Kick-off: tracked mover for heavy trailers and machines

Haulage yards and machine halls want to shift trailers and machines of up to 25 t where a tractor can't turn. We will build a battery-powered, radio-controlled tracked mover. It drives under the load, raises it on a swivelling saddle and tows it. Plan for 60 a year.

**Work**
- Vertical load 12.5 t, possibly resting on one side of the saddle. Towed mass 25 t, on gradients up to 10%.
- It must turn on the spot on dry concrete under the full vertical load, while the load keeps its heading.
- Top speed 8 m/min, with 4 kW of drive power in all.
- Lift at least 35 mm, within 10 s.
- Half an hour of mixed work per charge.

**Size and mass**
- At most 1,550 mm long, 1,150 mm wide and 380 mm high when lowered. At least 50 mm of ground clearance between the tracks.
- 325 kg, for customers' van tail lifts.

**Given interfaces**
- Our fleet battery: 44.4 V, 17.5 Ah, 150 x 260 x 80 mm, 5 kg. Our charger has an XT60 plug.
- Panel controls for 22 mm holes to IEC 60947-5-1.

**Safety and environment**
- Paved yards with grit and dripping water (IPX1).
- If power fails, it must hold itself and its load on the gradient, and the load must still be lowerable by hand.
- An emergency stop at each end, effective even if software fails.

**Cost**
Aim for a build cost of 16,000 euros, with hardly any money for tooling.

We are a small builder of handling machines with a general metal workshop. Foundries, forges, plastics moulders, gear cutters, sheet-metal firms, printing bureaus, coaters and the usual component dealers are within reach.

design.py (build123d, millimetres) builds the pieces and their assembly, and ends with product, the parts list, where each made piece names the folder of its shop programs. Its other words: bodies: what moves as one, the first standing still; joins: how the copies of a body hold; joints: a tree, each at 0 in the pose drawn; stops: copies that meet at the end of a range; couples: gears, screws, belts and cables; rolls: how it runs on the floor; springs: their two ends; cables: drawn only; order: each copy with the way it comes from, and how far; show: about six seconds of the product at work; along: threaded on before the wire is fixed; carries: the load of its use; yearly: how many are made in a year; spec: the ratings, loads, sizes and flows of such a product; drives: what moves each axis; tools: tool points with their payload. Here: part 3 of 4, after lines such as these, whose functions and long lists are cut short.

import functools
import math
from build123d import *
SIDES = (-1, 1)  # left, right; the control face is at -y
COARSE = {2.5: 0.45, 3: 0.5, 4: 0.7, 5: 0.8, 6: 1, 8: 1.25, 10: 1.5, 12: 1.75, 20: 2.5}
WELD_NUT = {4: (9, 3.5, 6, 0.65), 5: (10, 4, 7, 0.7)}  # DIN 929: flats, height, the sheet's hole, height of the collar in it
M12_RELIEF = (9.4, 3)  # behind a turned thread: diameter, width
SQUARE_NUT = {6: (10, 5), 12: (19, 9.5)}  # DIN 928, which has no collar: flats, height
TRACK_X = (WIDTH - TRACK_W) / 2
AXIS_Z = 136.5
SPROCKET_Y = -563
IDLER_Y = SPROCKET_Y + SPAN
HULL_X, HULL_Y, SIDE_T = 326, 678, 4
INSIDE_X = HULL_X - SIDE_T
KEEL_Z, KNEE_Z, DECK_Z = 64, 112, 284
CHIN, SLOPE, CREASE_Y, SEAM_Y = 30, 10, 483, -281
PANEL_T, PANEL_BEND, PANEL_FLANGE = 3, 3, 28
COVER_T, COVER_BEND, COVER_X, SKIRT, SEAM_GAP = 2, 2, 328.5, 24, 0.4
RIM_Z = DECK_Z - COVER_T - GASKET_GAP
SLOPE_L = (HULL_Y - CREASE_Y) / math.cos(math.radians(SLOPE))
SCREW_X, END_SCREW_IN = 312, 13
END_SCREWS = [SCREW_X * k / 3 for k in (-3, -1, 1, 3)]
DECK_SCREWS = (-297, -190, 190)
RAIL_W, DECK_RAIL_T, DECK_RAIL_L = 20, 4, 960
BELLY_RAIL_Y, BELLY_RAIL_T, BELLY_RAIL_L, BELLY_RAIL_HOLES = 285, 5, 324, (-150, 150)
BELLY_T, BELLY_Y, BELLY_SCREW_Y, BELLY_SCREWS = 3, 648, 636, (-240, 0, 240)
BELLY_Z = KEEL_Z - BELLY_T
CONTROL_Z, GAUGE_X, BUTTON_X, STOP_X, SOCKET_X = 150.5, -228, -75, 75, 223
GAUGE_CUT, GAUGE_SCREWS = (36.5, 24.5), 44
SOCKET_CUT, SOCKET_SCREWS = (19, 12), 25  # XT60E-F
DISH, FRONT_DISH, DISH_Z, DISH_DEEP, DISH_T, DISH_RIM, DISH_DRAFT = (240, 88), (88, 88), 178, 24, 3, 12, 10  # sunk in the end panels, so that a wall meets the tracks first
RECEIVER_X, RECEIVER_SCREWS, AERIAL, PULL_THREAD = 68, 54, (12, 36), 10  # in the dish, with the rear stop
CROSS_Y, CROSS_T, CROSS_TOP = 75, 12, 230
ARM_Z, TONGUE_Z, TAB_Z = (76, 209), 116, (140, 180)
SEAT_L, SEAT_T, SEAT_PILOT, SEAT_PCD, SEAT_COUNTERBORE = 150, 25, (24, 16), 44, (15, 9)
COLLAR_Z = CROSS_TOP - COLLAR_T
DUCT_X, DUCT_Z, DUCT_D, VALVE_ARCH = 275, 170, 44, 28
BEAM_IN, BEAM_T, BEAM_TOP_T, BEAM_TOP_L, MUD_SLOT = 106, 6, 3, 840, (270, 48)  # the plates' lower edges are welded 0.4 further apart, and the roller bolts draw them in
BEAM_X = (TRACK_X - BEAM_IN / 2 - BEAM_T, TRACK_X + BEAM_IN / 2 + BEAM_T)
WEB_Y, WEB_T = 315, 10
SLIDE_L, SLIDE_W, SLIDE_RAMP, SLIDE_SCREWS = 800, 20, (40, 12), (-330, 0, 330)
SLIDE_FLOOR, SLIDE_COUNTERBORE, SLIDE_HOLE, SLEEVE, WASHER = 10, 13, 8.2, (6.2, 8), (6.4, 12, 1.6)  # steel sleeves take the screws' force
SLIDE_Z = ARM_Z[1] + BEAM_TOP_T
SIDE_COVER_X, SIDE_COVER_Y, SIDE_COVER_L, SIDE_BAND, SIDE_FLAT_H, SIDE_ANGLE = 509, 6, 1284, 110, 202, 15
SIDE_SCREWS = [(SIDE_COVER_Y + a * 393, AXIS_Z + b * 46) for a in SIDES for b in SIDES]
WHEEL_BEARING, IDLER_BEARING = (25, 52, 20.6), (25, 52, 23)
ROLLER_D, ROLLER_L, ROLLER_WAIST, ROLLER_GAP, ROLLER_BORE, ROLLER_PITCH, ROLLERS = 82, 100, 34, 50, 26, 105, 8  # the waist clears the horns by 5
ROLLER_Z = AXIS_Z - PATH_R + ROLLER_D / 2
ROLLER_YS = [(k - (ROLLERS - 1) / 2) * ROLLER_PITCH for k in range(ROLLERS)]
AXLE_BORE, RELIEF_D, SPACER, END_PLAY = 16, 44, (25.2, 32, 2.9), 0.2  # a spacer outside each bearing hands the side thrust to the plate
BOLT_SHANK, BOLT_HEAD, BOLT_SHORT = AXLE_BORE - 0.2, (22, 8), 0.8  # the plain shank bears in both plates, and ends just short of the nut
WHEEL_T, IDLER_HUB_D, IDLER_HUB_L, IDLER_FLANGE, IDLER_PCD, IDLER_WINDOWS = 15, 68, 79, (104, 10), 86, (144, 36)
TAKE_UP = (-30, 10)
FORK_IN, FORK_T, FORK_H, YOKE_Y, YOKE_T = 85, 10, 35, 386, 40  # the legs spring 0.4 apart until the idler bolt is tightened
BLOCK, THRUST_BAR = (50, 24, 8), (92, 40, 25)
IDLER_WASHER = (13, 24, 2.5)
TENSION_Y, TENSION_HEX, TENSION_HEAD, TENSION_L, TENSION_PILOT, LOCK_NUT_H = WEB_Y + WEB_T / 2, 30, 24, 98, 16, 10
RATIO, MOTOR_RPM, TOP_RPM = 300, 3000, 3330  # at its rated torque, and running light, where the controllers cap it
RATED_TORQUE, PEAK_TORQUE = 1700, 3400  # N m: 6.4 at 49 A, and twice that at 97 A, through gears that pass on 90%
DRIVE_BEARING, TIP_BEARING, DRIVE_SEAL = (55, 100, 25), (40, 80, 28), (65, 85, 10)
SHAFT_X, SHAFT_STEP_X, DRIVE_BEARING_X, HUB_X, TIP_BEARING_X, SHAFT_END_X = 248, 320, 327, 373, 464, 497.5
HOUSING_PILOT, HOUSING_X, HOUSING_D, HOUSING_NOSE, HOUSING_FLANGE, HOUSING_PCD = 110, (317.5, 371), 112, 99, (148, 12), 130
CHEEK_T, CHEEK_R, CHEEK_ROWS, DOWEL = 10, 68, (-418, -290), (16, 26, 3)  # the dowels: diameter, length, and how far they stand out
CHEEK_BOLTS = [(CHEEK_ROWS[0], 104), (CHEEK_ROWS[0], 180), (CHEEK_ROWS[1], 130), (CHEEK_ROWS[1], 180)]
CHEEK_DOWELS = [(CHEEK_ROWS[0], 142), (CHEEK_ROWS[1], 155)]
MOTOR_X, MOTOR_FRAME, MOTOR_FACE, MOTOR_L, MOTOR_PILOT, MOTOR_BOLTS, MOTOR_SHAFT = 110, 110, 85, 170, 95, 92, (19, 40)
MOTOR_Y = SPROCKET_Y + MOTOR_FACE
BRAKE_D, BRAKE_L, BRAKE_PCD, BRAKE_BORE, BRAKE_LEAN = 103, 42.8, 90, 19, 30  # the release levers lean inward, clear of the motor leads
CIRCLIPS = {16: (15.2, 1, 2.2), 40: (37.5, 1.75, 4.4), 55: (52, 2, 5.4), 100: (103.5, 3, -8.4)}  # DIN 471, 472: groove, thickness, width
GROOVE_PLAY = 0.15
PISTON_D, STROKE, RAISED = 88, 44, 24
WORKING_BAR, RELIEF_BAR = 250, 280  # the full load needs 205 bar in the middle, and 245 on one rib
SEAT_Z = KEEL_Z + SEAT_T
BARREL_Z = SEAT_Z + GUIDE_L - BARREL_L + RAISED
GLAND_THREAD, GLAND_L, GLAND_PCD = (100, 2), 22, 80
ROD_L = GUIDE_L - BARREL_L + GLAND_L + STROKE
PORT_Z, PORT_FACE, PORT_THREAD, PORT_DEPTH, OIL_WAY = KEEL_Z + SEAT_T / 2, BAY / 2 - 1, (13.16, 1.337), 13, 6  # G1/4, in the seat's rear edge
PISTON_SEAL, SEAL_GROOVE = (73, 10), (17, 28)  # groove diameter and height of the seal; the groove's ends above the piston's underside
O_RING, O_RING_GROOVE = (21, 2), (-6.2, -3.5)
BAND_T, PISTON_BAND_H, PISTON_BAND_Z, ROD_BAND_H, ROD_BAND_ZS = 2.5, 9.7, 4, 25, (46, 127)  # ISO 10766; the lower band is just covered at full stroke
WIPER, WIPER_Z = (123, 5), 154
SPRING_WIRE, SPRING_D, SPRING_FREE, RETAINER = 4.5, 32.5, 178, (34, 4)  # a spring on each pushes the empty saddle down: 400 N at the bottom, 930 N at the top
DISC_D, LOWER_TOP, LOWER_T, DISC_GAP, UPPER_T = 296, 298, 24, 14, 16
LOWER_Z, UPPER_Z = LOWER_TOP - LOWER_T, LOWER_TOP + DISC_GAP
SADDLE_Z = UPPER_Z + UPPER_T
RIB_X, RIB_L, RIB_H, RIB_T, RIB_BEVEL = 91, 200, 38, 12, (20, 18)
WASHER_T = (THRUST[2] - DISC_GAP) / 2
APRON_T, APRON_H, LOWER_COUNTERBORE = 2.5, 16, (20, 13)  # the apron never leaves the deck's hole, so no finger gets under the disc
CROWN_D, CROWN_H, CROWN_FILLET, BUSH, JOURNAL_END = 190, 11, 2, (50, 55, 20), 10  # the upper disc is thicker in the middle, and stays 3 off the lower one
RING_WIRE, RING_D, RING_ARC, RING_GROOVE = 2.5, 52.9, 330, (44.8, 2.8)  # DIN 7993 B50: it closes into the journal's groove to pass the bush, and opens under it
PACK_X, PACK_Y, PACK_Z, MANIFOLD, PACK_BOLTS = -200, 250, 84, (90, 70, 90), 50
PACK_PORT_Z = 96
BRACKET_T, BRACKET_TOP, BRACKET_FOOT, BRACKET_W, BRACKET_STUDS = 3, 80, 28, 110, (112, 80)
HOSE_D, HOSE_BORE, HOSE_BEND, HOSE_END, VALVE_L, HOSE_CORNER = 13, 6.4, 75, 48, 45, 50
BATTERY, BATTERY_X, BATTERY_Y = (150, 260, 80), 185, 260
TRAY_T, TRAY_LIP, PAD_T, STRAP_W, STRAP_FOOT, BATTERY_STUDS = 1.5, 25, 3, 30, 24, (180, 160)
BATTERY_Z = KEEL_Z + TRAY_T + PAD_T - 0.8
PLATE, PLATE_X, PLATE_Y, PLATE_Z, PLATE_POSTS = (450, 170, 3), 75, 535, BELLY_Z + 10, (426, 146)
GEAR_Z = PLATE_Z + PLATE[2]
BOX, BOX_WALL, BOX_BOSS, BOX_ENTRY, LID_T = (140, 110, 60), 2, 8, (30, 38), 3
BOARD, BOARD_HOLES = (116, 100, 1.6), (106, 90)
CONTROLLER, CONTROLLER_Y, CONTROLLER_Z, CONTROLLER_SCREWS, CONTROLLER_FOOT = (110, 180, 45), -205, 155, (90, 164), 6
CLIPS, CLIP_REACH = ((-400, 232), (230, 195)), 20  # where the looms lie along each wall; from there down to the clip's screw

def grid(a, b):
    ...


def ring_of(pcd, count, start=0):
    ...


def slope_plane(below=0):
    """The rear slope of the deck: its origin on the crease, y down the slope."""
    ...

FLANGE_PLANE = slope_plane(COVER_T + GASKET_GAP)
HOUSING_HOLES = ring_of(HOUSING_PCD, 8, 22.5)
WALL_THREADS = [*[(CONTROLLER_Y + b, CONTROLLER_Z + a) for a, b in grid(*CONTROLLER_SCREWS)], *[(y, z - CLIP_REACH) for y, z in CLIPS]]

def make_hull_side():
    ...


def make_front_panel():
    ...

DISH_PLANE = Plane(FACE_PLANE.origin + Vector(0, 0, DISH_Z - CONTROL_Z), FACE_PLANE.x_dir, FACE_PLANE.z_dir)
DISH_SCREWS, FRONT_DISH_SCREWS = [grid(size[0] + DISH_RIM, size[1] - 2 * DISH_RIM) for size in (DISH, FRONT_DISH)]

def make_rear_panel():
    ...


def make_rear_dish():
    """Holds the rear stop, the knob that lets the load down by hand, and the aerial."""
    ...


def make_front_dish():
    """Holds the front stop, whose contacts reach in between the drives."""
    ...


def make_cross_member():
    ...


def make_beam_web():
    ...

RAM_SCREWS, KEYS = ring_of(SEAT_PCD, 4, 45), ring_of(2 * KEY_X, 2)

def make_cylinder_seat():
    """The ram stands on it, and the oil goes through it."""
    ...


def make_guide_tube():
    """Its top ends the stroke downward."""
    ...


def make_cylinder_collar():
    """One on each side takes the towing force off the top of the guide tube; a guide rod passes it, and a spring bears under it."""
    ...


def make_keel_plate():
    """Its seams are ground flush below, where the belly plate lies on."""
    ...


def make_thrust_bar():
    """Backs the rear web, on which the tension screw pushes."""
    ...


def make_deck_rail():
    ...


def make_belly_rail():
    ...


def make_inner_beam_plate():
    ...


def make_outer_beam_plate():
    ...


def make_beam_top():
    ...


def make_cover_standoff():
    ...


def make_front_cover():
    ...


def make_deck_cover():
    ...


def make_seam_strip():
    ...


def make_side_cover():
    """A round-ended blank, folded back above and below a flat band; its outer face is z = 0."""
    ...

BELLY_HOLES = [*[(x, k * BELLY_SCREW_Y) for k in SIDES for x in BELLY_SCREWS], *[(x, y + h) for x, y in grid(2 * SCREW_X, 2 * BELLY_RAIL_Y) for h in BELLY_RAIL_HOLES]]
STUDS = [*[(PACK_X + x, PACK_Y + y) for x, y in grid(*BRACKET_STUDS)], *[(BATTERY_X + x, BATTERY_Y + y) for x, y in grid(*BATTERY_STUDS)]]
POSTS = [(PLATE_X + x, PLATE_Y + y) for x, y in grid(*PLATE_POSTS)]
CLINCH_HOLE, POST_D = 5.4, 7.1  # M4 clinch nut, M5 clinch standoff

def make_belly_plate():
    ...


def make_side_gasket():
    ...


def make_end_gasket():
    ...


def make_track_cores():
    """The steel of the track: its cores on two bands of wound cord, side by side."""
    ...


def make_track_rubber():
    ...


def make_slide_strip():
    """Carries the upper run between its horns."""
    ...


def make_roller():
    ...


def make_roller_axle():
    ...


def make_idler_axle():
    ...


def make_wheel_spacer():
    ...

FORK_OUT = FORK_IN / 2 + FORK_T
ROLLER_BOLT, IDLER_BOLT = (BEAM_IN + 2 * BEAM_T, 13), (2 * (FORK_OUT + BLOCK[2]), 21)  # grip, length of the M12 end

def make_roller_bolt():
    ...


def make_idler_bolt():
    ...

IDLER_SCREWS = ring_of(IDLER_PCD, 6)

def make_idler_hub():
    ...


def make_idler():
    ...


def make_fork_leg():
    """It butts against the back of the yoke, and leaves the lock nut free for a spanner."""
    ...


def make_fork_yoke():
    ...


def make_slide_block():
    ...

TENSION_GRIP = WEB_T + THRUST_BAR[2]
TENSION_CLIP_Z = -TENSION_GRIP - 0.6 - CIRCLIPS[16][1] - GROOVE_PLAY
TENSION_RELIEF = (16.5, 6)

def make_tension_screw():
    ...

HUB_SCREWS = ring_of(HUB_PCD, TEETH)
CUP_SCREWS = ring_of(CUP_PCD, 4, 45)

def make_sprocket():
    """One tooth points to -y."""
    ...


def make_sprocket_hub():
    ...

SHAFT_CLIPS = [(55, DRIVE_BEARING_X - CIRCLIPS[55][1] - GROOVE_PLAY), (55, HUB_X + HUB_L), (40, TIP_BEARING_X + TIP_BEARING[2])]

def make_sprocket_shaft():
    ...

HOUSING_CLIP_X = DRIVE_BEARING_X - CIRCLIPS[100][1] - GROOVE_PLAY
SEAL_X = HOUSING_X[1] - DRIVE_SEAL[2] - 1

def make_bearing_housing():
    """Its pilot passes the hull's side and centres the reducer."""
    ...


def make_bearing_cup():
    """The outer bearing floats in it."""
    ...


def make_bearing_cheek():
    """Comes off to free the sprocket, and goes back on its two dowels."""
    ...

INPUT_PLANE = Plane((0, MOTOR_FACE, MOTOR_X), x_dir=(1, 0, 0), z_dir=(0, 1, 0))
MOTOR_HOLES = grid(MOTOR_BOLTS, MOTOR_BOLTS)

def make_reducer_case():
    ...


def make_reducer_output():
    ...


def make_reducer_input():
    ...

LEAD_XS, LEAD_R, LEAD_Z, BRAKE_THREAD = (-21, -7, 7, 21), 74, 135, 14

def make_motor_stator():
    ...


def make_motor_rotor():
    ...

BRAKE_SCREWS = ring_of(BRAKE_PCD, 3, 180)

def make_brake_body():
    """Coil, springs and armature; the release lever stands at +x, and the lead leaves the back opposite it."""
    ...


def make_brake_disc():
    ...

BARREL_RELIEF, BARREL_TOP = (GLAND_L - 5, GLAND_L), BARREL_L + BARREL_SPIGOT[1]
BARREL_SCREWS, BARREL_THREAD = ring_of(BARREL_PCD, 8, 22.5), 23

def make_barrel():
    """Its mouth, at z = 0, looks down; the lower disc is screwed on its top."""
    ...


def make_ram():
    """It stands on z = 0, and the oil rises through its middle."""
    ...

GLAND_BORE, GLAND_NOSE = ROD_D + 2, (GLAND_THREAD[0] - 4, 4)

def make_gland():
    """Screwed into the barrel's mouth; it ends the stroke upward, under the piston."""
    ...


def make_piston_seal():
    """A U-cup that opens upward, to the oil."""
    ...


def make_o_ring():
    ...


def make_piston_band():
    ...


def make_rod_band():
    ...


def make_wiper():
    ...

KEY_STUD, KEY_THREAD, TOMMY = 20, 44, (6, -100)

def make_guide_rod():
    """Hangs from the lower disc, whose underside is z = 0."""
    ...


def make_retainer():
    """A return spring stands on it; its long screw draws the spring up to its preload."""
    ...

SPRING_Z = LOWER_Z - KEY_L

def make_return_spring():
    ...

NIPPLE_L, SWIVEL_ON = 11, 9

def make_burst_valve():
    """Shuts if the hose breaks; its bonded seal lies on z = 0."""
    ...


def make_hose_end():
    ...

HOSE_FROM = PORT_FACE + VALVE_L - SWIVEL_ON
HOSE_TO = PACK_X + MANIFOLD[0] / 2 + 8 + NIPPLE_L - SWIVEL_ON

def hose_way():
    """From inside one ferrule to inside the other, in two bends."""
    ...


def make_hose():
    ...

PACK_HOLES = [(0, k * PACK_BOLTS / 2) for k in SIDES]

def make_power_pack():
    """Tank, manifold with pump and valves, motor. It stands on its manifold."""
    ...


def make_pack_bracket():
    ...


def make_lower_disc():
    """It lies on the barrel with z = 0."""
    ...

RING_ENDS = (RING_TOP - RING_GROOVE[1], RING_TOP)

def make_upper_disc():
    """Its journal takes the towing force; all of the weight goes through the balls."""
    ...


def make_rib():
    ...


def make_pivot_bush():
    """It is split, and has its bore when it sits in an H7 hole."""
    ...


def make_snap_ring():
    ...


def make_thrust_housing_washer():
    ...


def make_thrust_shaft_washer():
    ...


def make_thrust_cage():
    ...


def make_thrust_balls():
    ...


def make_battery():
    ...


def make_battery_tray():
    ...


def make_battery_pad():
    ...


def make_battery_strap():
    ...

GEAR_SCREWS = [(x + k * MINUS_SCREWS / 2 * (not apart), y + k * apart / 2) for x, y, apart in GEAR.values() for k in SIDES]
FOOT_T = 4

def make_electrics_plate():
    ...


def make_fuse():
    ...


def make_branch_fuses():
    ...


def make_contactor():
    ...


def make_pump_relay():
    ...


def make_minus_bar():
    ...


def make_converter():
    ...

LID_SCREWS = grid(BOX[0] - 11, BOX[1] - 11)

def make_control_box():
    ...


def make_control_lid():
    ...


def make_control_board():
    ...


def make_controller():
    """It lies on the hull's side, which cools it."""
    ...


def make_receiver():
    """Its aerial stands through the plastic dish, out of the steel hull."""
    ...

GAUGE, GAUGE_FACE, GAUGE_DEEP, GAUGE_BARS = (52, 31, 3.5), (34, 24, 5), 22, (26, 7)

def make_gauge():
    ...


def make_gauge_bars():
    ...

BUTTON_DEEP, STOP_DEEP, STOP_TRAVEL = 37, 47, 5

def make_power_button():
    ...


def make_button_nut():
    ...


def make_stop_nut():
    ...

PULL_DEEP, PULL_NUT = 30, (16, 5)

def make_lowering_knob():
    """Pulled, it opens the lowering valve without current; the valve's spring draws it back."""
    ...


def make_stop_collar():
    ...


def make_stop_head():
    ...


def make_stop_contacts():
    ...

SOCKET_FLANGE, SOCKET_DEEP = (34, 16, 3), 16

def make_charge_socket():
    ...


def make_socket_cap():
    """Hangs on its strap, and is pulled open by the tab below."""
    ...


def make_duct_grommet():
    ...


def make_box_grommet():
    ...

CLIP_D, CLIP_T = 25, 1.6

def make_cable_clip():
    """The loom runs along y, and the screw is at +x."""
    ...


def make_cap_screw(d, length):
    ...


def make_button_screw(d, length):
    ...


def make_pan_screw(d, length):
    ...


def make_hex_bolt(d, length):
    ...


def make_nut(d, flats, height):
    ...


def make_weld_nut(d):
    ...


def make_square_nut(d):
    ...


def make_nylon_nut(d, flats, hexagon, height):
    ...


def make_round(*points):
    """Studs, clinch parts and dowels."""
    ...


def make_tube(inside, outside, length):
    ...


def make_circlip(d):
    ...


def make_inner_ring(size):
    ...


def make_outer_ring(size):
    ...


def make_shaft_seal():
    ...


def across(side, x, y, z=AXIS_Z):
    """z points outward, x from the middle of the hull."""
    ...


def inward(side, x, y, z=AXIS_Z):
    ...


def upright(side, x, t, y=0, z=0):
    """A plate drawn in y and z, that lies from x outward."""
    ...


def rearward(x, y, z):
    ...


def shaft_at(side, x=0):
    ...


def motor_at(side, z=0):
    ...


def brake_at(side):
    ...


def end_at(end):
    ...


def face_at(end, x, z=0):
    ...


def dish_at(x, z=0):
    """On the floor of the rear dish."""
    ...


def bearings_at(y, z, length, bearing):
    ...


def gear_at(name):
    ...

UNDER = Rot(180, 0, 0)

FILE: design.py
WHEEL_BEARINGS, IDLER_BEARINGS = bearings_at(ROLLER_YS, ROLLER_Z, ROLLER_L, WHEEL_BEARING), bearings_at([IDLER_Y], AXIS_Z, IDLER_HUB_L, IDLER_BEARING)
STOPS = [end_at(-1) * dish_at(0), dish_at(-STOP_X)]
SPACERS = [*bearings_at(ROLLER_YS, ROLLER_Z, BEAM_IN - END_PLAY, SPACER), *bearings_at([IDLER_Y], AXIS_Z, FORK_IN - END_PLAY, SPACER)]

if __name__ == "__main__":
    hull_side, cross_member, beam_web, deck_rail, belly_rail = make_hull_side(), make_cross_member(), make_beam_web(), make_deck_rail(), make_belly_rail()
    inner_plate, outer_plate, beam_top, standoff, slide_strip = make_inner_beam_plate(), make_outer_beam_plate(), make_beam_top(), make_cover_standoff(), make_slide_strip()
    side_cover, side_gasket, end_gasket, track_cores, track_rubber = make_side_cover(), make_side_gasket(), make_end_gasket(), make_track_cores(), make_track_rubber()
    roller, roller_axle, idler, idler_hub, idler_axle = make_roller(), make_roller_axle(), make_idler(), make_idler_hub(), make_idler_axle()
    fork_leg, fork_yoke, slide_block, tension_screw = make_fork_leg(), make_fork_yoke(), make_slide_block(), make_tension_screw()
    sprocket, hub, shaft, housing, cup, cheek = make_sprocket(), make_sprocket_hub(), make_sprocket_shaft(), make_bearing_housing(), make_bearing_cup(), make_bearing_cheek()
    reducer_case, reducer_output, reducer_input, stator, rotor = make_reducer_case(), make_reducer_output(), make_reducer_input(), make_motor_stator(), make_motor_rotor()
    brake_body, brake_disc, shaft_seal, controller = make_brake_body(), make_brake_disc(), make_shaft_seal(), make_controller()
    keel_plate, collar, thrust_bar, spacer, roller_bolt, idler_bolt = make_keel_plate(), make_cylinder_collar(), make_thrust_bar(), make_wheel_spacer(), make_roller_bolt(), make_idler_bolt()
    rod_band, guide_rod, retainer, return_spring = make_rod_band(), make_guide_rod(), make_retainer(), make_return_spring()
    rib, hose_end, strap, duct_grommet, box_grommet, cable_clip = make_rib(), make_hose_end(), make_battery_strap(), make_duct_grommet(), make_box_grommet(), make_cable_clip()
    stop_collar, stop_head, stop_nut, stop_contacts = make_stop_collar(), make_stop_head(), make_stop_nut(), make_stop_contacts()
    inner_ring = {size: make_inner_ring(size) for size in (WHEEL_BEARING, IDLER_BEARING, DRIVE_BEARING, TIP_BEARING)}
    outer_ring = {size: make_outer_ring(size) for size in (WHEEL_BEARING, IDLER_BEARING, DRIVE_BEARING, TIP_BEARING)}
    circlip = {d: make_circlip(d) for d in CIRCLIPS}
    cap, button, pan, bolt, nut, nylon_nut = map(functools.cache, (make_cap_screw, make_button_screw, make_pan_screw, make_hex_bolt, make_nut, make_nylon_nut))
    weld_nut, square_nut = {d: make_weld_nut(d) for d in WELD_NUT}, {d: make_square_nut(d) for d in SQUARE_NUT}
    stud = make_round((0, 0), (6, 0), (6, 16, 0.6), (0, 16))
    post, sleeve, washer = make_tube(5, POST_D, PLATE_Z - BELLY_Z), make_tube(*SLEEVE, SLIDE_FLOOR), make_tube(*WASHER)
    clinch_nut = make_round((4, -0.9), (CLINCH_HOLE, -0.9), (CLINCH_HOLE, 0), (7.9, 0), (7.9, 2), (4, 2))
    dowel, idler_washer = make_round((0, 0), (DOWEL[0], 0, 1.6), (DOWEL[0], DOWEL[1], 1.6), (0, DOWEL[1])), make_tube(*IDLER_WASHER)

    assembly = Compound(children=[
        *[Pos(0, k * CROSS_Y + CROSS_T / 2) * Plane.XZ.location * cross_member for k in SIDES],  # Cross member
        Pos(0, 0, KEEL_Z) * make_cylinder_seat(),  # Cylinder seat-1
        Pos(0, 0, SEAT_Z) * make_guide_tube(),  # Guide tube-1
        *[Pos(0, 0, COLLAR_Z) * end_at(k) * collar for k in SIDES],  # Cylinder collar
        *[Pos(0, 0, KEEL_Z) * end_at(k) * keel_plate for k in SIDES],  # Keel plate
        *[upright(k, INSIDE_X, SIDE_T) * hull_side for k in SIDES],  # Hull side
        end_at(-1) * make_front_panel(),  # Front panel-1
        make_rear_panel(),  # Rear panel-1
        *[Pos(k * SCREW_X, 0, RIM_Z - DECK_RAIL_T) * deck_rail for k in SIDES],  # Deck rail
        *[Pos(x, y, KEEL_Z) * belly_rail for x, y in grid(2 * SCREW_X, 2 * BELLY_RAIL_Y)],  # Belly rail
        *[Pos(0, j * WEB_Y) * end_at(k) * Pos(0, WEB_T / 2) * Plane.XZ.location * beam_web for k in SIDES for j in SIDES],  # Beam web
        *[rearward(k * TRACK_X, TENSION_Y - TENSION_GRIP, AXIS_Z) * thrust_bar for k in SIDES],  # Thrust bar
        *[upright(k, BEAM_X[0], BEAM_T) * inner_plate for k in SIDES],  # Inner beam plate
        *[upright(k, BEAM_X[1] - BEAM_T, BEAM_T) * outer_plate for k in SIDES],  # Outer beam plate
        *[Pos(k * TRACK_X, 0, ARM_Z[1]) * beam_top for k in SIDES],  # Beam top
        *[across(k, BEAM_X[1], y, z) * standoff for k in SIDES for y, z in SIDE_SCREWS],  # Cover standoff
        *[inward(k, BEAM_X[0], y, ROLLER_Z) * square_nut[12] for k in SIDES for y in ROLLER_YS],  # Weld nut
        *[inward(k, BEAM_X[1] - BEAM_T, y, z) * square_nut[12] for k in SIDES for y, z in CHEEK_BOLTS],  # Weld nut
        *[Pos(k * TRACK_X, y, ARM_Z[1]) * UNDER * square_nut[6] for k in SIDES for y in SLIDE_SCREWS],  # Strip nut

        *[end_at(k) * Pos(x, BELLY_SCREW_Y, KEEL_Z + PANEL_T) * weld_nut[5] for k in SIDES for x in BELLY_SCREWS],  # Belly nut
        *[end_at(k) * FLANGE_PLANE.location * Pos(x, SLOPE_L - END_SCREW_IN, -PANEL_T) * UNDER * weld_nut[4] for k in SIDES for x in END_SCREWS],  # Deck nut

        Pos(0, 0, BELLY_Z) * make_belly_plate(),  # Belly plate-1
        *[Pos(x, y, BELLY_Z) * UNDER * button(5, 10) for x, y in BELLY_HOLES],  # Belly screw
        *[Pos(x, y, BELLY_Z) * stud for x, y in STUDS],  # Stud
        *[Pos(x, y, BELLY_Z) * post for x, y in POSTS],  # Plate post
        end_at(-1) * make_front_cover(),  # Front cover-1
        make_deck_cover(),  # Deck cover-1
        Pos(0, SEAM_Y + 3, DECK_Z - 2 * COVER_T) * make_seam_strip(),  # Seam strip-1
        *[Pos(k * SCREW_X, 0, RIM_Z) * Rot(0, 0, 90) * side_gasket for k in SIDES],  # Side gasket
        *[end_at(k) * FLANGE_PLANE.location * Pos(0, SLOPE_L - END_SCREW_IN) * end_gasket for k in SIDES],  # End gasket
        *[Pos(k * SCREW_X, y, DECK_Z) * pan(4, 10) for y in DECK_SCREWS for k in SIDES],  # Deck screw
        *[end_at(k) * slope_plane().location * Pos(x, SLOPE_L - END_SCREW_IN) * pan(4, 10) for k in SIDES for x in END_SCREWS],  # Deck screw
        *[across(k, SIDE_COVER_X, SIDE_COVER_Y) * Rot(0, 0, 90) * side_cover for k in SIDES],  # Side cover
        *[across(k, SIDE_COVER_X, y, z) * button(6, 10) for k in SIDES for y, z in SIDE_SCREWS],  # Side screw

        *[Pos(k * TRACK_X, SPROCKET_Y, AXIS_Z) * track_rubber for k in SIDES],  # Track
        *[Pos(k * TRACK_X, SPROCKET_Y, AXIS_Z) * track_cores for k in SIDES],  # Track cores
        *[Pos(k * TRACK_X, 0, SLIDE_Z) * slide_strip for k in SIDES],  # Slide strip
        *[Pos(k * TRACK_X, y, SLIDE_Z) * sleeve for k in SIDES for y in SLIDE_SCREWS],  # Strip sleeve
        *[Pos(k * TRACK_X, y, SLIDE_Z + SLIDE_FLOOR) * washer for k in SIDES for y in SLIDE_SCREWS],  # Strip washer
        *[Pos(k * TRACK_X, y, SLIDE_Z + SLIDE_FLOOR + WASHER[2]) * cap(6, 20) for k in SIDES for y in SLIDE_SCREWS],  # Strip screw
        *[across(k, TRACK_X, y, ROLLER_Z) * roller for k in SIDES for y in ROLLER_YS],  # Roller
        *[across(k, TRACK_X, y, ROLLER_Z) * roller_axle for k in SIDES for y in ROLLER_YS],  # Roller axle
        *[across(k, BEAM_X[1], y, ROLLER_Z) * roller_bolt for k in SIDES for y in ROLLER_YS],  # Roller bolt
        *[place * spacer for place in SPACERS],  # Wheel spacer
        *[place * inner_ring[WHEEL_BEARING] for place in WHEEL_BEARINGS],  # Wheel bearing inner
        *[place * outer_ring[WHEEL_BEARING] for place in WHEEL_BEARINGS],  # Wheel bearing outer
        *[place * inner_ring[IDLER_BEARING] for place in IDLER_BEARINGS],  # Idler bearing inner
        *[place * outer_ring[IDLER_BEARING] for place in IDLER_BEARINGS],  # Idler bearing outer
        *[across(k, TRACK_X, IDLER_Y) * idler for k in SIDES],  # Idler
        *[across(k, TRACK_X, IDLER_Y) * idler_hub for k in SIDES],  # Idler hub
        *[across(k, TRACK_X, IDLER_Y) * idler_axle for k in SIDES],  # Idler axle
        *[across(k, TRACK_X + WHEEL_T / 2, IDLER_Y) * Pos(p) * cap(8, 25) for k in SIDES for p in IDLER_SCREWS],  # Idler screw
        *[Pos(k * TRACK_X) * upright(j, FORK_IN / 2, FORK_T, IDLER_Y, AXIS_Z) * fork_leg for k in SIDES for j in SIDES],  # Fork leg
        *[rearward(k * TRACK_X, YOKE_Y, AXIS_Z) * fork_yoke for k in SIDES],  # Fork yoke
        *[Pos(k * TRACK_X) * upright(j * k, FORK_OUT, BLOCK[2], IDLER_Y, AXIS_Z) * slide_block for k in SIDES for j in SIDES],  # Slide block
        *[across(k, TRACK_X + FORK_OUT + BLOCK[2], IDLER_Y) * idler_bolt for k in SIDES],  # Idler bolt
        *[inward(k, TRACK_X - FORK_OUT - BLOCK[2], IDLER_Y) * idler_washer for k in SIDES],  # Idler washer
        *[inward(k, TRACK_X - FORK_OUT - BLOCK[2] - IDLER_WASHER[2], IDLER_Y) * nylon_nut(12, 18, 10.8, 14.4) for k in SIDES],  # Idler nut
        *[rearward(k * TRACK_X, TENSION_Y, AXIS_Z) * tension_screw for k in SIDES],  # Tension screw
        *[rearward(k * TRACK_X, TENSION_Y + TENSION_CLIP_Z, AXIS_Z) * circlip[16] for k in SIDES],  # Tension circlip
        *[rearward(k * TRACK_X, YOKE_Y - LOCK_NUT_H, AXIS_Z) * nut(20, 30, LOCK_NUT_H) for k in SIDES],  # Lock nut

        *[shaft_at(k, TRACK_X) * sprocket for k in SIDES],  # Sprocket
        *[shaft_at(k, HUB_X) * hub for k in SIDES],  # Sprocket hub
        *[shaft_at(k, TRACK_X + WHEEL_T / 2) * Pos(p) * cap(10, 30) for k in SIDES for p in HUB_SCREWS],  # Sprocket screw
        *[shaft_at(k) * shaft for k in SIDES],  # Sprocket shaft
        *[shaft_at(k, x) * circlip[55] for x in (SHAFT_CLIPS[0][1] + GROOVE_PLAY, SHAFT_CLIPS[1][1]) for k in SIDES],  # Shaft circlip
        *[shaft_at(k, SHAFT_CLIPS[2][1]) * circlip[40] for k in SIDES],  # End circlip
        *[shaft_at(k, DRIVE_BEARING_X) * inner_ring[DRIVE_BEARING] for k in SIDES],  # Drive bearing inner
        *[shaft_at(k, DRIVE_BEARING_X) * outer_ring[DRIVE_BEARING] for k in SIDES],  # Drive bearing outer
        *[shaft_at(k, TIP_BEARING_X) * inner_ring[TIP_BEARING] for k in SIDES],  # End bearing inner
        *[shaft_at(k, TIP_BEARING_X) * outer_ring[TIP_BEARING] for k in SIDES],  # End bearing outer
        *[across(k, 0, SPROCKET_Y) * housing for k in SIDES],  # Bearing housing
        *[across(k, HOUSING_CLIP_X + GROOVE_PLAY, SPROCKET_Y) * circlip[100] for k in SIDES],  # Housing circlip
        *[across(k, SEAL_X, SPROCKET_Y) * shaft_seal for k in SIDES],  # Shaft seal
        *[across(k, HULL_X + HOUSING_FLANGE[1], SPROCKET_Y) * Pos(p) * cap(10, 30) for k in SIDES for p in HOUSING_HOLES],  # Housing screw
        *[across(k, 0, SPROCKET_Y) * cup for k in SIDES],  # Bearing cup
        *[upright(k, BEAM_X[1], CHEEK_T, SPROCKET_Y, AXIS_Z) * cheek for k in SIDES],  # Bearing cheek
        *[across(k, BEAM_X[1] + CHEEK_T, SPROCKET_Y) * Pos(p) * button(8, 20) for k in SIDES for p in CUP_SCREWS],  # Cup screw
        *[across(k, BEAM_X[1] + CHEEK_T, y, z) * bolt(12, 30) for k in SIDES for y, z in CHEEK_BOLTS],  # Cheek bolt
        *[inward(k, BEAM_X[1] + CHEEK_T + DOWEL[2], y, z) * dowel for k in SIDES for y, z in CHEEK_DOWELS],  # Cheek dowel
        *[across(k, 0, SPROCKET_Y) * reducer_case for k in SIDES],  # Reducer case
        *[shaft_at(k) * reducer_output for k in SIDES],  # Reducer output
        *[motor_at(k) * reducer_input for k in SIDES],  # Reducer input
        *[motor_at(k) * stator for k in SIDES],  # Motor stator
        *[motor_at(k) * rotor for k in SIDES],  # Motor rotor
        *[motor_at(k, 12) * Pos(p) * cap(8, 25) for k in SIDES for p in MOTOR_HOLES],  # Motor screw
        *[brake_at(k) * brake_body for k in SIDES],  # Brake body
        *[motor_at(k, MOTOR_L) * brake_disc for k in SIDES],  # Brake disc
        *[brake_at(k) * Pos(x, y, BRAKE_L) * cap(5, 55) for k in SIDES for x, y in BRAKE_SCREWS],  # Brake screw

        *[Pos(0, 0, SEAT_Z + z) * rod_band for z in ROD_BAND_ZS],  # Rod band
        Pos(0, 0, SEAT_Z + WIPER_Z) * make_wiper(),  # Wiper-1
        Pos(0, 0, BARREL_Z) * make_barrel(),  # Barrel-1
        Pos(0, 0, BARREL_Z) * make_gland(),  # Gland-1
        Pos(0, 0, SEAT_Z) * make_ram(),  # Ram-1
        *[Pos(x, y, KEEL_Z + SEAT_COUNTERBORE[1]) * UNDER * cap(8, 30) for x, y in RAM_SCREWS],  # Ram screw
        Pos(0, 0, SEAT_Z + sum(O_RING_GROOVE) / 2) * make_o_ring(),  # Ram O-ring-1
        Pos(0, 0, SEAT_Z + ROD_L + SEAL_GROOVE[0]) * make_piston_seal(),  # Piston seal-1
        Pos(0, 0, SEAT_Z + ROD_L + PISTON_BAND_Z) * make_piston_band(),  # Piston band-1
        rearward(0, PORT_FACE, PORT_Z) * make_burst_valve(),  # Burst valve-1
        *[place * hose_end for place in (rearward(0, HOSE_FROM, PORT_Z), across(1, HOSE_TO, PACK_Y, PACK_PORT_Z))],  # Hose end
        make_hose(),  # Hose-1
        Pos(PACK_X, PACK_Y, PACK_Z) * make_power_pack(),  # Power pack-1
        Pos(PACK_X, PACK_Y, KEEL_Z) * make_pack_bracket(),  # Pack bracket-1
        *[Pos(PACK_X + x, PACK_Y + y, PACK_Z - BRACKET_T) * UNDER * cap(8, 16) for x, y in PACK_HOLES],  # Pack screw
        *[Pos(x, y, KEEL_Z + BRACKET_T) * nylon_nut(6, 10, 5.2, 7) for x, y in STUDS],  # Stud nut

        Pos(0, 0, LOWER_Z) * make_lower_disc(),  # Lower disc-1
        *[Pos(x, y, LOWER_TOP - LOWER_COUNTERBORE[1]) * cap(12, 30) for x, y in BARREL_SCREWS],  # Barrel screw
        Pos(0, 0, LOWER_TOP - BUSH[2] / 2) * make_pivot_bush(),  # Pivot bush-1
        Pos(0, 0, LOWER_TOP - WASHER_T) * make_thrust_housing_washer(),  # Thrust housing washer-1
        Pos(0, 0, LOWER_TOP + DISC_GAP / 2) * make_thrust_cage(),  # Thrust cage-1
        Pos(0, 0, LOWER_TOP + DISC_GAP / 2) * make_thrust_balls(),  # Thrust balls-1
        Pos(0, 0, UPPER_Z + WASHER_T) * UNDER * make_thrust_shaft_washer(),  # Thrust shaft washer-1
        Pos(0, 0, UPPER_Z) * make_upper_disc(),  # Upper disc-1
        *[upright(k, RIB_X - RIB_T / 2, RIB_T, 0, SADDLE_Z) * rib for k in SIDES],  # Rib
        Pos(0, 0, UPPER_Z + RING_ENDS[0] + RING_WIRE / 2) * make_snap_ring(),  # Snap ring-1
        *[Pos(x, y, LOWER_Z) * guide_rod for x, y in KEYS],  # Guide rod
        *[Pos(x, y, SPRING_Z) * return_spring for x, y in KEYS],  # Return spring
        *[Pos(x, y, SPRING_Z - RETAINER[1]) * retainer for x, y in KEYS],  # Retainer
        *[Pos(x, y, SPRING_Z - RETAINER[1]) * UNDER * bolt(10, 45) for x, y in KEYS],  # Retainer screw

        Pos(BATTERY_X, BATTERY_Y, BATTERY_Z) * make_battery(),  # Battery-1
        Pos(BATTERY_X, BATTERY_Y, KEEL_Z) * make_battery_tray(),  # Battery tray-1
        Pos(BATTERY_X, BATTERY_Y, KEEL_Z + TRAY_T) * make_battery_pad(),  # Battery pad-1
        *[Pos(BATTERY_X, BATTERY_Y + k * BATTERY_STUDS[1] / 2, KEEL_Z + TRAY_T) * strap for k in SIDES],  # Battery strap
        Pos(PLATE_X, PLATE_Y, PLATE_Z) * make_electrics_plate(),  # Electrics plate-1
        *[Pos(x, y, PLATE_Z) * UNDER * clinch_nut for x, y in GEAR_SCREWS],  # Clinch nut
        *[Pos(x, y, GEAR_Z) * button(5, 10) for x, y in POSTS],  # Plate screw
        gear_at("fuse") * make_fuse(),  # Fuse-1
        gear_at("branches") * make_branch_fuses(),  # Branch fuses-1
        gear_at("contactor") * make_contactor(),  # Contactor-1
        gear_at("minus") * make_minus_bar(),  # Minus bar-1
        gear_at("relay") * make_pump_relay(),  # Pump relay-1
        gear_at("converter") * make_converter(),  # Converter-1
        gear_at("box") * make_control_box(),  # Control box-1
        *[Pos(x, y, GEAR_Z + FOOT_T) * pan(4, 10) for x, y in GEAR_SCREWS],  # Gear screw
        gear_at("box") * Pos(0, 0, BOX_BOSS + 2) * make_control_board(),  # Control board-1
        *[gear_at("box") * Pos(x, y, BOX_BOSS + 2 + BOARD[2]) * pan(2.9, 9.5) for x, y in grid(*BOARD_HOLES)],  # Board screw
        gear_at("box") * Pos(0, 0, BOX[2]) * make_control_lid(),  # Control lid-1
        *[gear_at("box") * Pos(x, y, BOX[2] + LID_T) * pan(2.9, 9.5) for x, y in LID_SCREWS],  # Lid screw
        *[gear_at("box") * across(k, BOX[0] / 2, 0, BOX_ENTRY[1]) * box_grommet for k in SIDES],  # Box grommet
        *[inward(k, INSIDE_X, CONTROLLER_Y, CONTROLLER_Z) * controller for k in SIDES],  # Controller
        *[inward(k, INSIDE_X - CONTROLLER_FOOT, y, z) * cap(4, 10) for k in SIDES for y, z in WALL_THREADS[:4]],  # Controller screw
        *[rearward(x, y + CROSS_T / 2, DUCT_Z) * duct_grommet for x, y in grid(2 * DUCT_X, 2 * CROSS_Y)],  # Duct grommet
        *[inward(k, INSIDE_X, y, z) * Rot(0, 0, 90 + k * 90) * cable_clip for k in SIDES for y, z in CLIPS],  # Cable clip
        *[inward(k, INSIDE_X - CLIP_T, y, z) * button(4, 6) for k in SIDES for y, z in WALL_THREADS[4:]],  # Clip screw
        DISH_PLANE.location * make_rear_dish(),  # Rear dish-1
        *[DISH_PLANE.location * Pos(x, y, DISH_T) * pan(4, 10) for x, y in DISH_SCREWS],  # Dish screw
        *[end_at(-1) * DISH_PLANE.location * Pos(x, y, DISH_T) * pan(4, 10) for x, y in FRONT_DISH_SCREWS],  # Dish screw
        end_at(-1) * DISH_PLANE.location * make_front_dish(),  # Front dish-1
        dish_at(0) * make_lowering_knob(),  # Lowering knob-1
        dish_at(0, -DISH_T) * UNDER * nut(PULL_THREAD, *PULL_NUT),  # Knob nut-1
        dish_at(RECEIVER_X, -DISH_T) * make_receiver(),  # Receiver-1
        *[dish_at(RECEIVER_X + k * RECEIVER_SCREWS / 2) * pan(4, 10) for k in SIDES],  # Receiver screw
        face_at(-1, GAUGE_X) * make_gauge(),  # Gauge-1
        face_at(-1, GAUGE_X) * make_gauge_bars(),  # Gauge bars-1
        *[face_at(-1, GAUGE_X + k * GAUGE_SCREWS / 2, GAUGE[2] - 0.5) * pan(3, 8) for k in SIDES],  # Gauge screw
        face_at(-1, BUTTON_X) * make_power_button(),  # Power button-1
        face_at(-1, BUTTON_X) * make_button_nut(),  # Button nut-1
        *[place * stop_collar for place in STOPS],  # Stop collar
        *[place * stop_head for place in STOPS],  # Stop head
        *[place * stop_nut for place in STOPS],  # Stop nut
        *[place * stop_contacts for place in STOPS],  # Stop contacts
        face_at(-1, SOCKET_X) * make_charge_socket(),  # Charge socket-1
        face_at(-1, SOCKET_X) * make_socket_cap(),  # Socket cap-1
        *[face_at(-1, SOCKET_X + k * SOCKET_SCREWS / 2, SOCKET_FLANGE[2] - 2.2) * pan(2.5, 6) for k in SIDES],  # Socket screw
    ])


# ---------------------------------------------------------------- the product


def copies(name, first, last=None):
    """Name-1 to Name-first, or Name-first to Name-last."""
    return [f"{name}-{n}" for n in (range(first, last + 1) if last else range(1, first + 1))]


def share(name, count, n):
    """The copies of side n, where each side has so many."""
    return copies(name, count * (n - 1) + 1, count * n)


def made(material, finish, *names, **more):
    return {name: {"folder": name.lower().replace(" ", "_"), "material": material, "finish": finish, **more} for name in names}


def bought(name, material, finish, grams, **more):
    return {"bought": name, "material": material, "finish": finish, "grams": grams, **more}


def thread(male, d, start, end, pitch=None):
    return {"male": male, "d": d, "pitch": pitch or COARSE[d], "from": [round(v, 3) for v in start], "to": [round(v, 3) for v in end]}


def tapped(d, plane, places, depth):
    return [thread(False, d, plane.from_local_coords((x, y, 0)), plane.from_local_coords((x, y, -depth))) for x, y in places]


def bolt_thread(grip, end):
    return thread(True, 12, (0, 0, BOLT_SHORT - grip - M12_RELIEF[1]), (0, 0, BOLT_SHORT - grip - end))


def pipe_thread(male, start, end):
    return thread(male, PORT_THREAD[0], start, end, PORT_THREAD[1])


STEEL, MILD, THIN, BLACK, ZINC = "structural steel S355", "mild steel S235", "steel DC01", "#2b2b2b paint", "zinc steel"
TRACK = "rubber track 180 x 72 x 41, forged cores, wound steel cord"
WHEEL_UNIT, IDLER_UNIT = "double-row ball bearing 3205-2RS, 25 x 52 x 20.6", "sealed spherical roller bearing 22205-2RS, 25 x 52 x 23"
DRIVE_UNIT, TIP_UNIT = "spherical roller bearing 22211, 55 x 100 x 25", "sealed spherical roller bearing 22208-2RS, 40 x 80 x 28"
REDUCER = f"right-angle planetary reducer {RATIO}:1, {RATED_TORQUE} N m rated, {PEAK_TORQUE} N m peak, hollow output with spline JIS D 2001 55 x 20 x 2.5, input 19"
MOTOR = f"brushless motor 44.4 V 2000 W, {MOTOR_RPM} rpm, wound for {TOP_RPM} rpm running light, 110 flange, Hall sensors"
BRAKE = "spring-applied brake 8 N m, 24 V, bore 19, 103 x 42.8, with a hand release that latches"  # 2400 N m at the sprocket: it holds 25 t on 10%, and stays under the reducer's peak
THRUST_UNIT = "thrust ball bearing 51144 M, 220 x 270 x 37, brass cage"
HOSE = f"hydraulic hose assembly DN6, 2 x G 1/4 swivel, {Wire(hose_way().edges()).length + 2 * (24 - SWIVEL_ON):.0f} mm from seat to seat, 400 bar"
STOP = "emergency stop button 22 mm, 33 mm head, twist release, 2 NC"
BUTTON = "latching push button 22 mm, stainless, 60 V 5 A"
GAUGE_UNIT = "battery gauge 48 V, 10 bars"
SOCKET = "charge socket XT60E-F with rubber cap, 60 V 30 A"

PIECES = {
    **made(STEEL, BLACK, "Cross member", "Cylinder seat", "Guide tube", "Cylinder collar", "Keel plate", "Hull side", "Beam web", "Thrust bar", "Inner beam plate", "Outer beam plate", "Beam top", "Bearing cheek"),
    **made(MILD, BLACK, "Front panel", "Rear panel", "Deck rail", "Belly rail", "Cover standoff"),
    **made("aluminium 5052-H32", BLACK, "Belly plate", "Front cover", "Deck cover", "Seam strip", "Side cover"),
    **made(THIN, BLACK, "Battery tray", "Battery strap"),
    **made(MILD, BLACK, "Pack bracket"),
    **made("rubber EPDM", "black rubber", "Side gasket", "End gasket", "Battery pad"),
    **made("HDPE", "black plastic", "Slide strip"),
    **made("wear steel 450 HB", ZINC, "Sprocket", "Idler"),
    **made("steel C45", ZINC, "Roller", "Roller axle", "Idler axle", "Idler hub", "Wheel spacer"),
    **made("alloy steel 42CrMo4", ZINC, "Roller bolt", threads=[bolt_thread(*ROLLER_BOLT)]),
    **made("alloy steel 42CrMo4", ZINC, "Idler bolt", threads=[bolt_thread(*IDLER_BOLT)]),
    **made("alloy steel 42CrMo4", BLACK, "Sprocket hub", "Lower disc"),
    **made("steel C45", BLACK, "Bearing housing", "Bearing cup"),
    **made(STEEL, ZINC, "Fork leg", "Slide block", "Retainer"),
    **made(STEEL, ZINC, "Fork yoke", threads=[thread(False, 20, (0, 0, 0), (0, 0, YOKE_T))]),
    **made("steel C45", ZINC, "Tension screw", threads=[thread(True, 20, (0, 0, TENSION_HEAD + TENSION_RELIEF[1]), (0, 0, TENSION_L))]),
    **made("alloy steel 42CrMo4", "bright steel", "Sprocket shaft"),
    **made("alloy steel 42CrMo4", "chrome", "Barrel", threads=[thread(False, GLAND_THREAD[0], (0, 0, 0), (0, 0, BARREL_RELIEF[0]), GLAND_THREAD[1])]),
    **made("steel C45", "blackened steel", "Gland", threads=[thread(True, GLAND_THREAD[0], (0, 0, 0), (0, 0, GLAND_L - GLAND_NOSE[1]), GLAND_THREAD[1])]),
    **made("steel C45", "blackened steel", "Ram"),
    **made("steel C45", ZINC, "Guide rod", threads=[thread(True, 12, (0, 0, M12_RELIEF[1]), (0, 0, KEY_STUD))]),
    **made(STEEL, BLACK, "Upper disc", "Rib"),
    **made("aluminium 5052-H32", "aluminium", "Electrics plate"),
    **made("PA12", "grey plastic", "Control box", "Control lid"),
    **made("PA12", "black plastic", "Rear dish", "Front dish"),
    **made("FR4", "green", "Control board"),

    "Track": bought(TRACK, "rubber", "#151515 rubber", 12000),
    "Track cores": bought(TRACK, "steel", "#3a3a3a paint", 15000),
    "Wheel bearing inner": bought(WHEEL_UNIT, "bearing steel 100Cr6", "bright steel", 85),
    "Wheel bearing outer": bought(WHEEL_UNIT, "bearing steel 100Cr6", "bright steel", 95),
    "Idler bearing inner": bought(IDLER_UNIT, "bearing steel 100Cr6", "bright steel", 140),
    "Idler bearing outer": bought(IDLER_UNIT, "bearing steel 100Cr6", "bright steel", 120),
    "Drive bearing inner": bought(DRIVE_UNIT, "bearing steel 100Cr6", "bright steel", 480),
    "Drive bearing outer": bought(DRIVE_UNIT, "bearing steel 100Cr6", "bright steel", 370),
    "End bearing inner": bought(TIP_UNIT, "bearing steel 100Cr6", "bright steel", 310),
    "End bearing outer": bought(TIP_UNIT, "bearing steel 100Cr6", "bright steel", 240),
    "Shaft seal": bought("rotary shaft seal 65 x 85 x 10, type A, nbr", "rubber NBR", "black rubber", 45),
    "Tension circlip": bought("shaft circlip DIN 471 16 x 1", "spring steel", "blackened steel", 0.8),
    "End circlip": bought("shaft circlip DIN 471 40 x 1.75", "spring steel", "blackened steel", 6),
    "Shaft circlip": bought("shaft circlip DIN 471 55 x 2", "spring steel", "blackened steel", 11),
    "Housing circlip": bought("bore circlip DIN 472 100 x 3", "spring steel", "blackened steel", 42),
    "Reducer case": bought(REDUCER, "cast iron", "dark grey paint", 13500, threads=[*tapped(10, Plane.XY.offset(INSIDE_X), HOUSING_HOLES, 17), *tapped(8, INPUT_PLANE, MOTOR_HOLES, 17)]),
    "Reducer output": bought(REDUCER, "steel", "bright steel", 4700),
    "Reducer input": bought(REDUCER, "steel", "bright steel", 400),
    "Motor stator": bought(MOTOR, "aluminium, steel, copper", "black paint", 5000, threads=tapped(5, Plane.XY.offset(MOTOR_L), ring_of(BRAKE_PCD, 6), BRAKE_THREAD)),
    "Motor rotor": bought(MOTOR, "steel", "bright steel", 2000),
    "Brake body": bought(BRAKE, "mild steel S235", ZINC, 1480),
    "Brake disc": bought(BRAKE, "steel hub, aluminium disc with linings", "black linings", 144),

    "Piston seal": bought("hydraulic piston seal 73 x 88 x 10, polyurethane u-cup, 400 bar", "TPU", "blue plastic", 18),
    "Piston band": bought("slit guide band 83 x 88 x 9.7, ISO 10766", "phenolic laminate", "brown plastic", 8),
    "Rod band": bought("slit guide band 115 x 120 x 25, ISO 10766, fabric laminate with PTFE, runs dry", "phenolic laminate", "brown plastic", 29),
    "Wiper": bought("rod wiper 115 x 123 x 5, polyurethane", "TPU", "blue plastic", 8),
    "Burst valve": bought("hose burst valve G 1/4, 350 bar, with bonded seal", "steel", ZINC, 95,
                          threads=[pipe_thread(True, (0, 0, 0), (0, 0, -11)), pipe_thread(True, (0, 0, VALVE_L - NIPPLE_L), (0, 0, VALVE_L))]),
    "Hose end": bought(HOSE, "steel", ZINC, 60, threads=[pipe_thread(False, (0, 0, 0), (0, 0, SWIVEL_ON))]),
    "Hose": bought(HOSE, "rubber with wire braid", "black rubber", 60, flexible=True),
    "Power pack": bought(f"hydraulic power pack 48 V 1500 W, 2.5 l/min, relief valve {RELIEF_BAR} bar, check valve, 24 V lowering valve with throttle and pull override, tank 0.7 l",
                         "steel, aluminium", "dark grey paint", 7800,
                         threads=[*tapped(8, -Plane.XY, PACK_HOLES, 16), pipe_thread(True, (MANIFOLD[0] / 2 + 8, 0, PACK_PORT_Z - PACK_Z), (MANIFOLD[0] / 2 + 8 + NIPPLE_L, 0, PACK_PORT_Z - PACK_Z))]),
    "Return spring": bought(f"compression spring {SPRING_WIRE} x {SPRING_D}, free length {SPRING_FREE}, 16 active coils, closed and ground ends, 11.9 N/mm", "spring steel", ZINC, 195),

    "Lowering knob": bought("pull cable with knob, M10 bulkhead, 500 mm", "steel", "black plastic", 90, threads=[thread(True, PULL_THREAD, (0, 0, -0.5), (0, 0, -16))]),
    "Snap ring": bought("round wire snap ring DIN 7993 B50, in a bore 50, wire 2.5", "spring steel", "blackened steel", 5.55, flexible=True),
    "Pivot bush": bought("wrapped composite bush 50 x 55 x 20", "steel, bronze and PTFE", "bronze", 62),
    "Thrust housing washer": bought(THRUST_UNIT, "bearing steel 100Cr6", "blackened steel", 1450),
    "Thrust shaft washer": bought(THRUST_UNIT, "bearing steel 100Cr6", "blackened steel", 1450),
    "Thrust cage": bought(THRUST_UNIT, "brass", "brass", 700),
    "Thrust balls": bought(THRUST_UNIT, "bearing steel 100Cr6", "bright steel", 900),

    "Battery": bought("lithium battery 44.4 V 17.5 Ah, 12S, with protection board, thermistor and fused charge port", "lithium cells", "blue plastic", 5000),
    "Fuse": bought("fuse holder with MEGA fuse 150 A 58 V and a 5 A tap", "PA6-GF30", "black plastic", 110),
    "Branch fuses": bought("fuse holder 58 V with three MIDI fuses, 70 A, 70 A and 40 A", "PA6-GF30", "black plastic", 130),
    "Contactor": bought("contactor 48 V 200 A with precharge resistor and mirror contact, 24 V coil", "PA6-GF30", "black plastic", 350),
    "Pump relay": bought("power relay 48 V 80 A, 24 V coil", "PA6-GF30", "black plastic", 190),
    "Minus bar": bought("busbar 150 A, 5 studs M6", "PA6-GF30", "black plastic", 140),
    "Converter": bought("DC-DC converter 48 V to 24 V 5 A", "aluminium", "aluminium", 220),
    "Controller": bought("brushless motor controller 48 V 100 A, with a 24 V safe-torque-off input", "aluminium", "aluminium", 1100),
    "Receiver": bought("radio receiver 2.4 GHz 5 V with stub aerial", "ABS", "black plastic", 70, threads=tapped(4, Plane.XY, ring_of(RECEIVER_SCREWS, 2), 10)),
    "Gauge": bought(GAUGE_UNIT, "ABS", "#1c1c1c plastic", 28),
    "Gauge bars": bought(GAUGE_UNIT, "PC", "white plastic", 1),
    "Power button": bought(BUTTON, "stainless steel 304", "stainless steel", 32, threads=[thread(True, 22, (0, 0, -0.5), (0, 0, -16), 1)]),
    "Button nut": bought(BUTTON, "stainless steel 304", "stainless steel", 5, threads=[thread(False, 22, (0, 0, -PANEL_T), (0, 0, -PANEL_T - 3), 1)]),
    "Stop collar": bought(STOP, "PA6", "#e8b414 plastic", 14, threads=[thread(True, 22, (0, 0, -0.5), (0, 0, -13), 1.5)]),
    "Stop head": bought(STOP, "PA6", "#e02a22 plastic", 9),
    "Stop nut": bought(STOP, "PA6", "grey plastic", 4, threads=[thread(False, 22, (0, 0, -PANEL_T), (0, 0, -PANEL_T - 6), 1.5)]),
    "Stop contacts": bought(STOP, "PA6", "grey plastic", 28),
    "Charge socket": bought(SOCKET, "PA6", "black plastic", 9),
    "Socket cap": bought(SOCKET, "rubber", "#1c1c1c rubber", 2),
    "Duct grommet": bought("rubber grommet for a 44 mm hole, 44 x 36, 12 mm panel", "rubber", "black rubber", 14, flexible=True),
    "Box grommet": bought("rubber grommet for a 30 mm hole, 30 x 24, 2 mm panel", "rubber", "black rubber", 4.2, flexible=True),
    "Cable clip": bought("nylon P-clip 25 mm, 12 wide, M5, black", "PA6", "black plastic", 2.4),

    "Strip sleeve": bought("round spacer M6 x 10, bore 6.2, outside 8, steel", "mild steel S235", ZINC, 1.9),
    **{name: bought(f"hexagon weld nut DIN 929 M{d}", MILD, BLACK, grams, threads=[thread(False, d, (0, 0, -WELD_NUT[d][3]), (0, 0, WELD_NUT[d][1] - WELD_NUT[d][3]))])
       for name, d, grams in (("Belly nut", 5, 1.7), ("Deck nut", 4, 1.1))},
    **{name: bought(f"square weld nut DIN 928 M{d}", MILD, BLACK, grams, threads=[thread(False, d, (0, 0, 0), (0, 0, SQUARE_NUT[d][1]))]) for name, d, grams in (("Strip nut", 6, 2.5), ("Weld nut", 12, 18))},
    **{name: {"bought": size} for name, size in {
        "Stud": "STUD M6x16", "Plate post": "STANDOFF M5x10", "Clinch nut": "CLINCH M4", "Stud nut": "ISO7040 M6", "Idler nut": "ISO7040 M12", "Lock nut": "ISO4035 M20",
        "Idler washer": "ISO7089 M12", "Cheek bolt": "ISO4017 M12x30", "Cheek dowel": "ISO2338 16x26", "Knob nut": "ISO4035 M10", "Ram O-ring": "ORING 21x2",
        "Strip washer": "ISO7089 M6", "Strip screw": "ISO4762 M6x20", "Idler screw": "ISO4762 M8x25", "Sprocket screw": "ISO4762 M10x30", "Housing screw": "ISO4762 M10x30", "Motor screw": "ISO4762 M8x25",
        "Brake screw": "ISO4762 M5x55", "Barrel screw": "ISO4762 M12x30", "Pack screw": "ISO4762 M8x16", "Ram screw": "ISO4762 M8x30", "Retainer screw": "ISO4017 M10x45",
        "Controller screw": "ISO4762 M4x10", "Cup screw": "ISO7380 M8x20", "Plate screw": "ISO7380 M5x10", "Clip screw": "ISO7380 M4x6", "Gear screw": "ISO7045 M4x10",
        "Board screw": "TAPPING 2.9x9.5", "Lid screw": "TAPPING 2.9x9.5"}.items()},
    **{name: {"bought": size, "finish": "blackened steel"} for name, size in {
        "Deck screw": "ISO7045 M4x10", "Side screw": "ISO7380 M6x10", "Belly screw": "ISO7380 M5x10", "Receiver screw": "ISO7045 M4x10", "Dish screw": "ISO7045 M4x10",
        "Gauge screw": "ISO7045 M3x8", "Socket screw": "ISO7045 M2.5x6"}.items()},
}

X, Y, Z = Vector(1, 0, 0), Vector(0, 1, 0), Vector(0, 0, 1)
TRACKS = [(1, -1, "left"), (2, 1, "right")]  # number of the copies, side, name
ROLLER_NUMBERS = {n: range(ROLLERS * (n - 1) + 1, ROLLERS * n + 1) for n, _, _ in TRACKS}
SCREW_LEAD = COARSE[20] / 360
BACKED_OFF = round((TENSION_Y + TENSION_HEAD + LOCK_NUT_H - YOKE_Y) / SCREW_LEAD)  # against the screw's head
LIFT = [-RAISED, STROKE - RAISED]
PANELS = ["Front panel-1", "Rear panel-1"]


def each(n, *names):
    return [f"{name}-{n}" for name in names]


def bearings(kind, wheel, ring):
    return share(f"{kind} bearing {ring}", 2, wheel)


def spacers(kind, wheel):
    return share("Wheel spacer", 2, wheel + 2 * ROLLERS * (kind == "Idler"))


def cheek_nuts(n):
    return copies("Weld nut", 2 * (ROLLERS + len(CHEEK_BOLTS)))[2 * ROLLERS:][len(CHEEK_BOLTS) * (n - 1):len(CHEEK_BOLTS) * n]


def hinge(name, on, at, axis, **more):
    return {"name": name, "type": "hinge", "on": on, "moves": name, "at": list(at), "axis": list(axis), **more}


BODIES, JOINTS, STOPPED, COUPLES = {"frame": []}, [], [], []
for n, k, side in TRACKS:
    x, unlocked = k * TRACK_X, {f"{side} lock nut": BACKED_OFF}
    BODIES |= {
        f"{side} sprocket": [*each(n, "Sprocket", "Sprocket hub", "Sprocket shaft", "Shaft circlip", "End circlip", "Drive bearing inner", "End bearing inner", "Reducer output"),
                             f"Shaft circlip-{n + 2}", *share("Sprocket screw", len(HUB_SCREWS), n)],
        f"{side} motor": each(n, "Motor rotor", "Reducer input", "Brake disc"),
        f"{side} tensioner": each(n, "Tension screw", "Tension circlip"),
        f"{side} lock nut": each(n, "Lock nut"),
        f"{side} fork": [*each(n, "Fork yoke", "Idler axle", "Idler bolt", "Idler washer", "Idler nut"), *share("Fork leg", 2, n), *share("Slide block", 2, n), *bearings("Idler", n, "inner"), *spacers("Idler", n)],
        f"{side} idler": [*each(n, "Idler", "Idler hub"), *share("Idler screw", 6, n), *bearings("Idler", n, "outer")],
        **{f"roller {r}": [f"Roller-{r}", *bearings("Wheel", r, "outer")] for r in ROLLER_NUMBERS[n]},
    }
    JOINTS += [
        hinge(f"{side} sprocket", "frame", (x, SPROCKET_Y, AXIS_Z), X),
        hinge(f"{side} motor", "frame", (k * MOTOR_X, MOTOR_Y, AXIS_Z), Y),
        hinge(f"{side} tensioner", "frame", (x, TENSION_Y, AXIS_Z), -Y, range=[round(v / SCREW_LEAD) for v in TAKE_UP], after=unlocked, holds_by=each(n, "Lock nut", "Fork yoke")),
        hinge(f"{side} lock nut", f"{side} tensioner", (x, YOKE_Y, AXIS_Z), Y, type="screw", pitch=COARSE[20], range=[BACKED_OFF, 0]),
        {"name": f"{side} fork", "type": "slide", "on": "frame", "moves": f"{side} fork", "at": [x, IDLER_Y, AXIS_Z], "axis": list(Y), "range": list(TAKE_UP), "after": unlocked},
        hinge(f"{side} idler", f"{side} fork", (x, IDLER_Y, AXIS_Z), X),
        *[hinge(f"roller {r}", "frame", (x, y, ROLLER_Z), X) for r, y in zip(ROLLER_NUMBERS[n], ROLLER_YS)],
    ]
    STOPPED += [{"joint": f"{side} fork", "at": end, "between": [f"Slide block-{2 * n}", f"Outer beam plate-{n}"]} for end in TAKE_UP]
    STOPPED += [{"joint": f"{side} lock nut", "at": end, "between": each(n, "Lock nut", stop)} for end, stop in ((BACKED_OFF, "Tension screw"), (0, "Fork yoke"))]
    COUPLES += [
        {"follows": f"{side} motor", "drive": f"{side} sprocket", "ratio": k * RATIO, "between": each(n, "Reducer input", "Reducer output"), "unit": True},
        {"follows": f"{side} idler", "drive": f"{side} sprocket", "between": each(n, "Idler", "Sprocket"), "belt": f"Track cores-{n}"},
        {"follows": f"{side} fork", "drive": f"{side} tensioner", "ratio": SCREW_LEAD, "between": each(n, "Fork yoke", "Tension screw")},
    ]
BODIES |= {
    "lift": [*each(1, "Barrel", "Gland", "Lower disc", "Pivot bush", "Thrust housing washer", "Thrust cage", "Thrust balls"), *copies("Barrel screw", len(BARREL_SCREWS)),
             *[copy for n in (1, 2) for copy in each(n, "Guide rod", "Retainer", "Retainer screw")]],
    "swivel": [*each(1, "Upper disc", "Thrust shaft washer", "Snap ring"), *copies("Rib", 2)],
}
JOINTS += [{"name": "lift", "type": "slide", "on": "frame", "moves": "lift", "at": [0, 0, COLLAR_Z], "axis": list(Z), "range": LIFT}, hinge("swivel", "lift", (0, 0, UPPER_Z), Z)]
for n, k, name in ((1, -1, "front stop"), (2, 1, "rear stop")):
    BODIES[name] = each(n, "Stop head")
    JOINTS.append({"name": name, "type": "slide", "on": "frame", "moves": name, "at": [round(v, 3) for v in STOPS[n - 1].position], "axis": list(-Y * k), "range": [0, STOP_TRAVEL]})
STOPPED += [{"joint": "lift", "at": end, "between": each(1, *pair)} for end, pair in zip(LIFT, (("Lower disc", "Guide tube"), ("Gland", "Ram")))]


def join(how, piece, *others):
    return [[other, piece, how] for other in others]
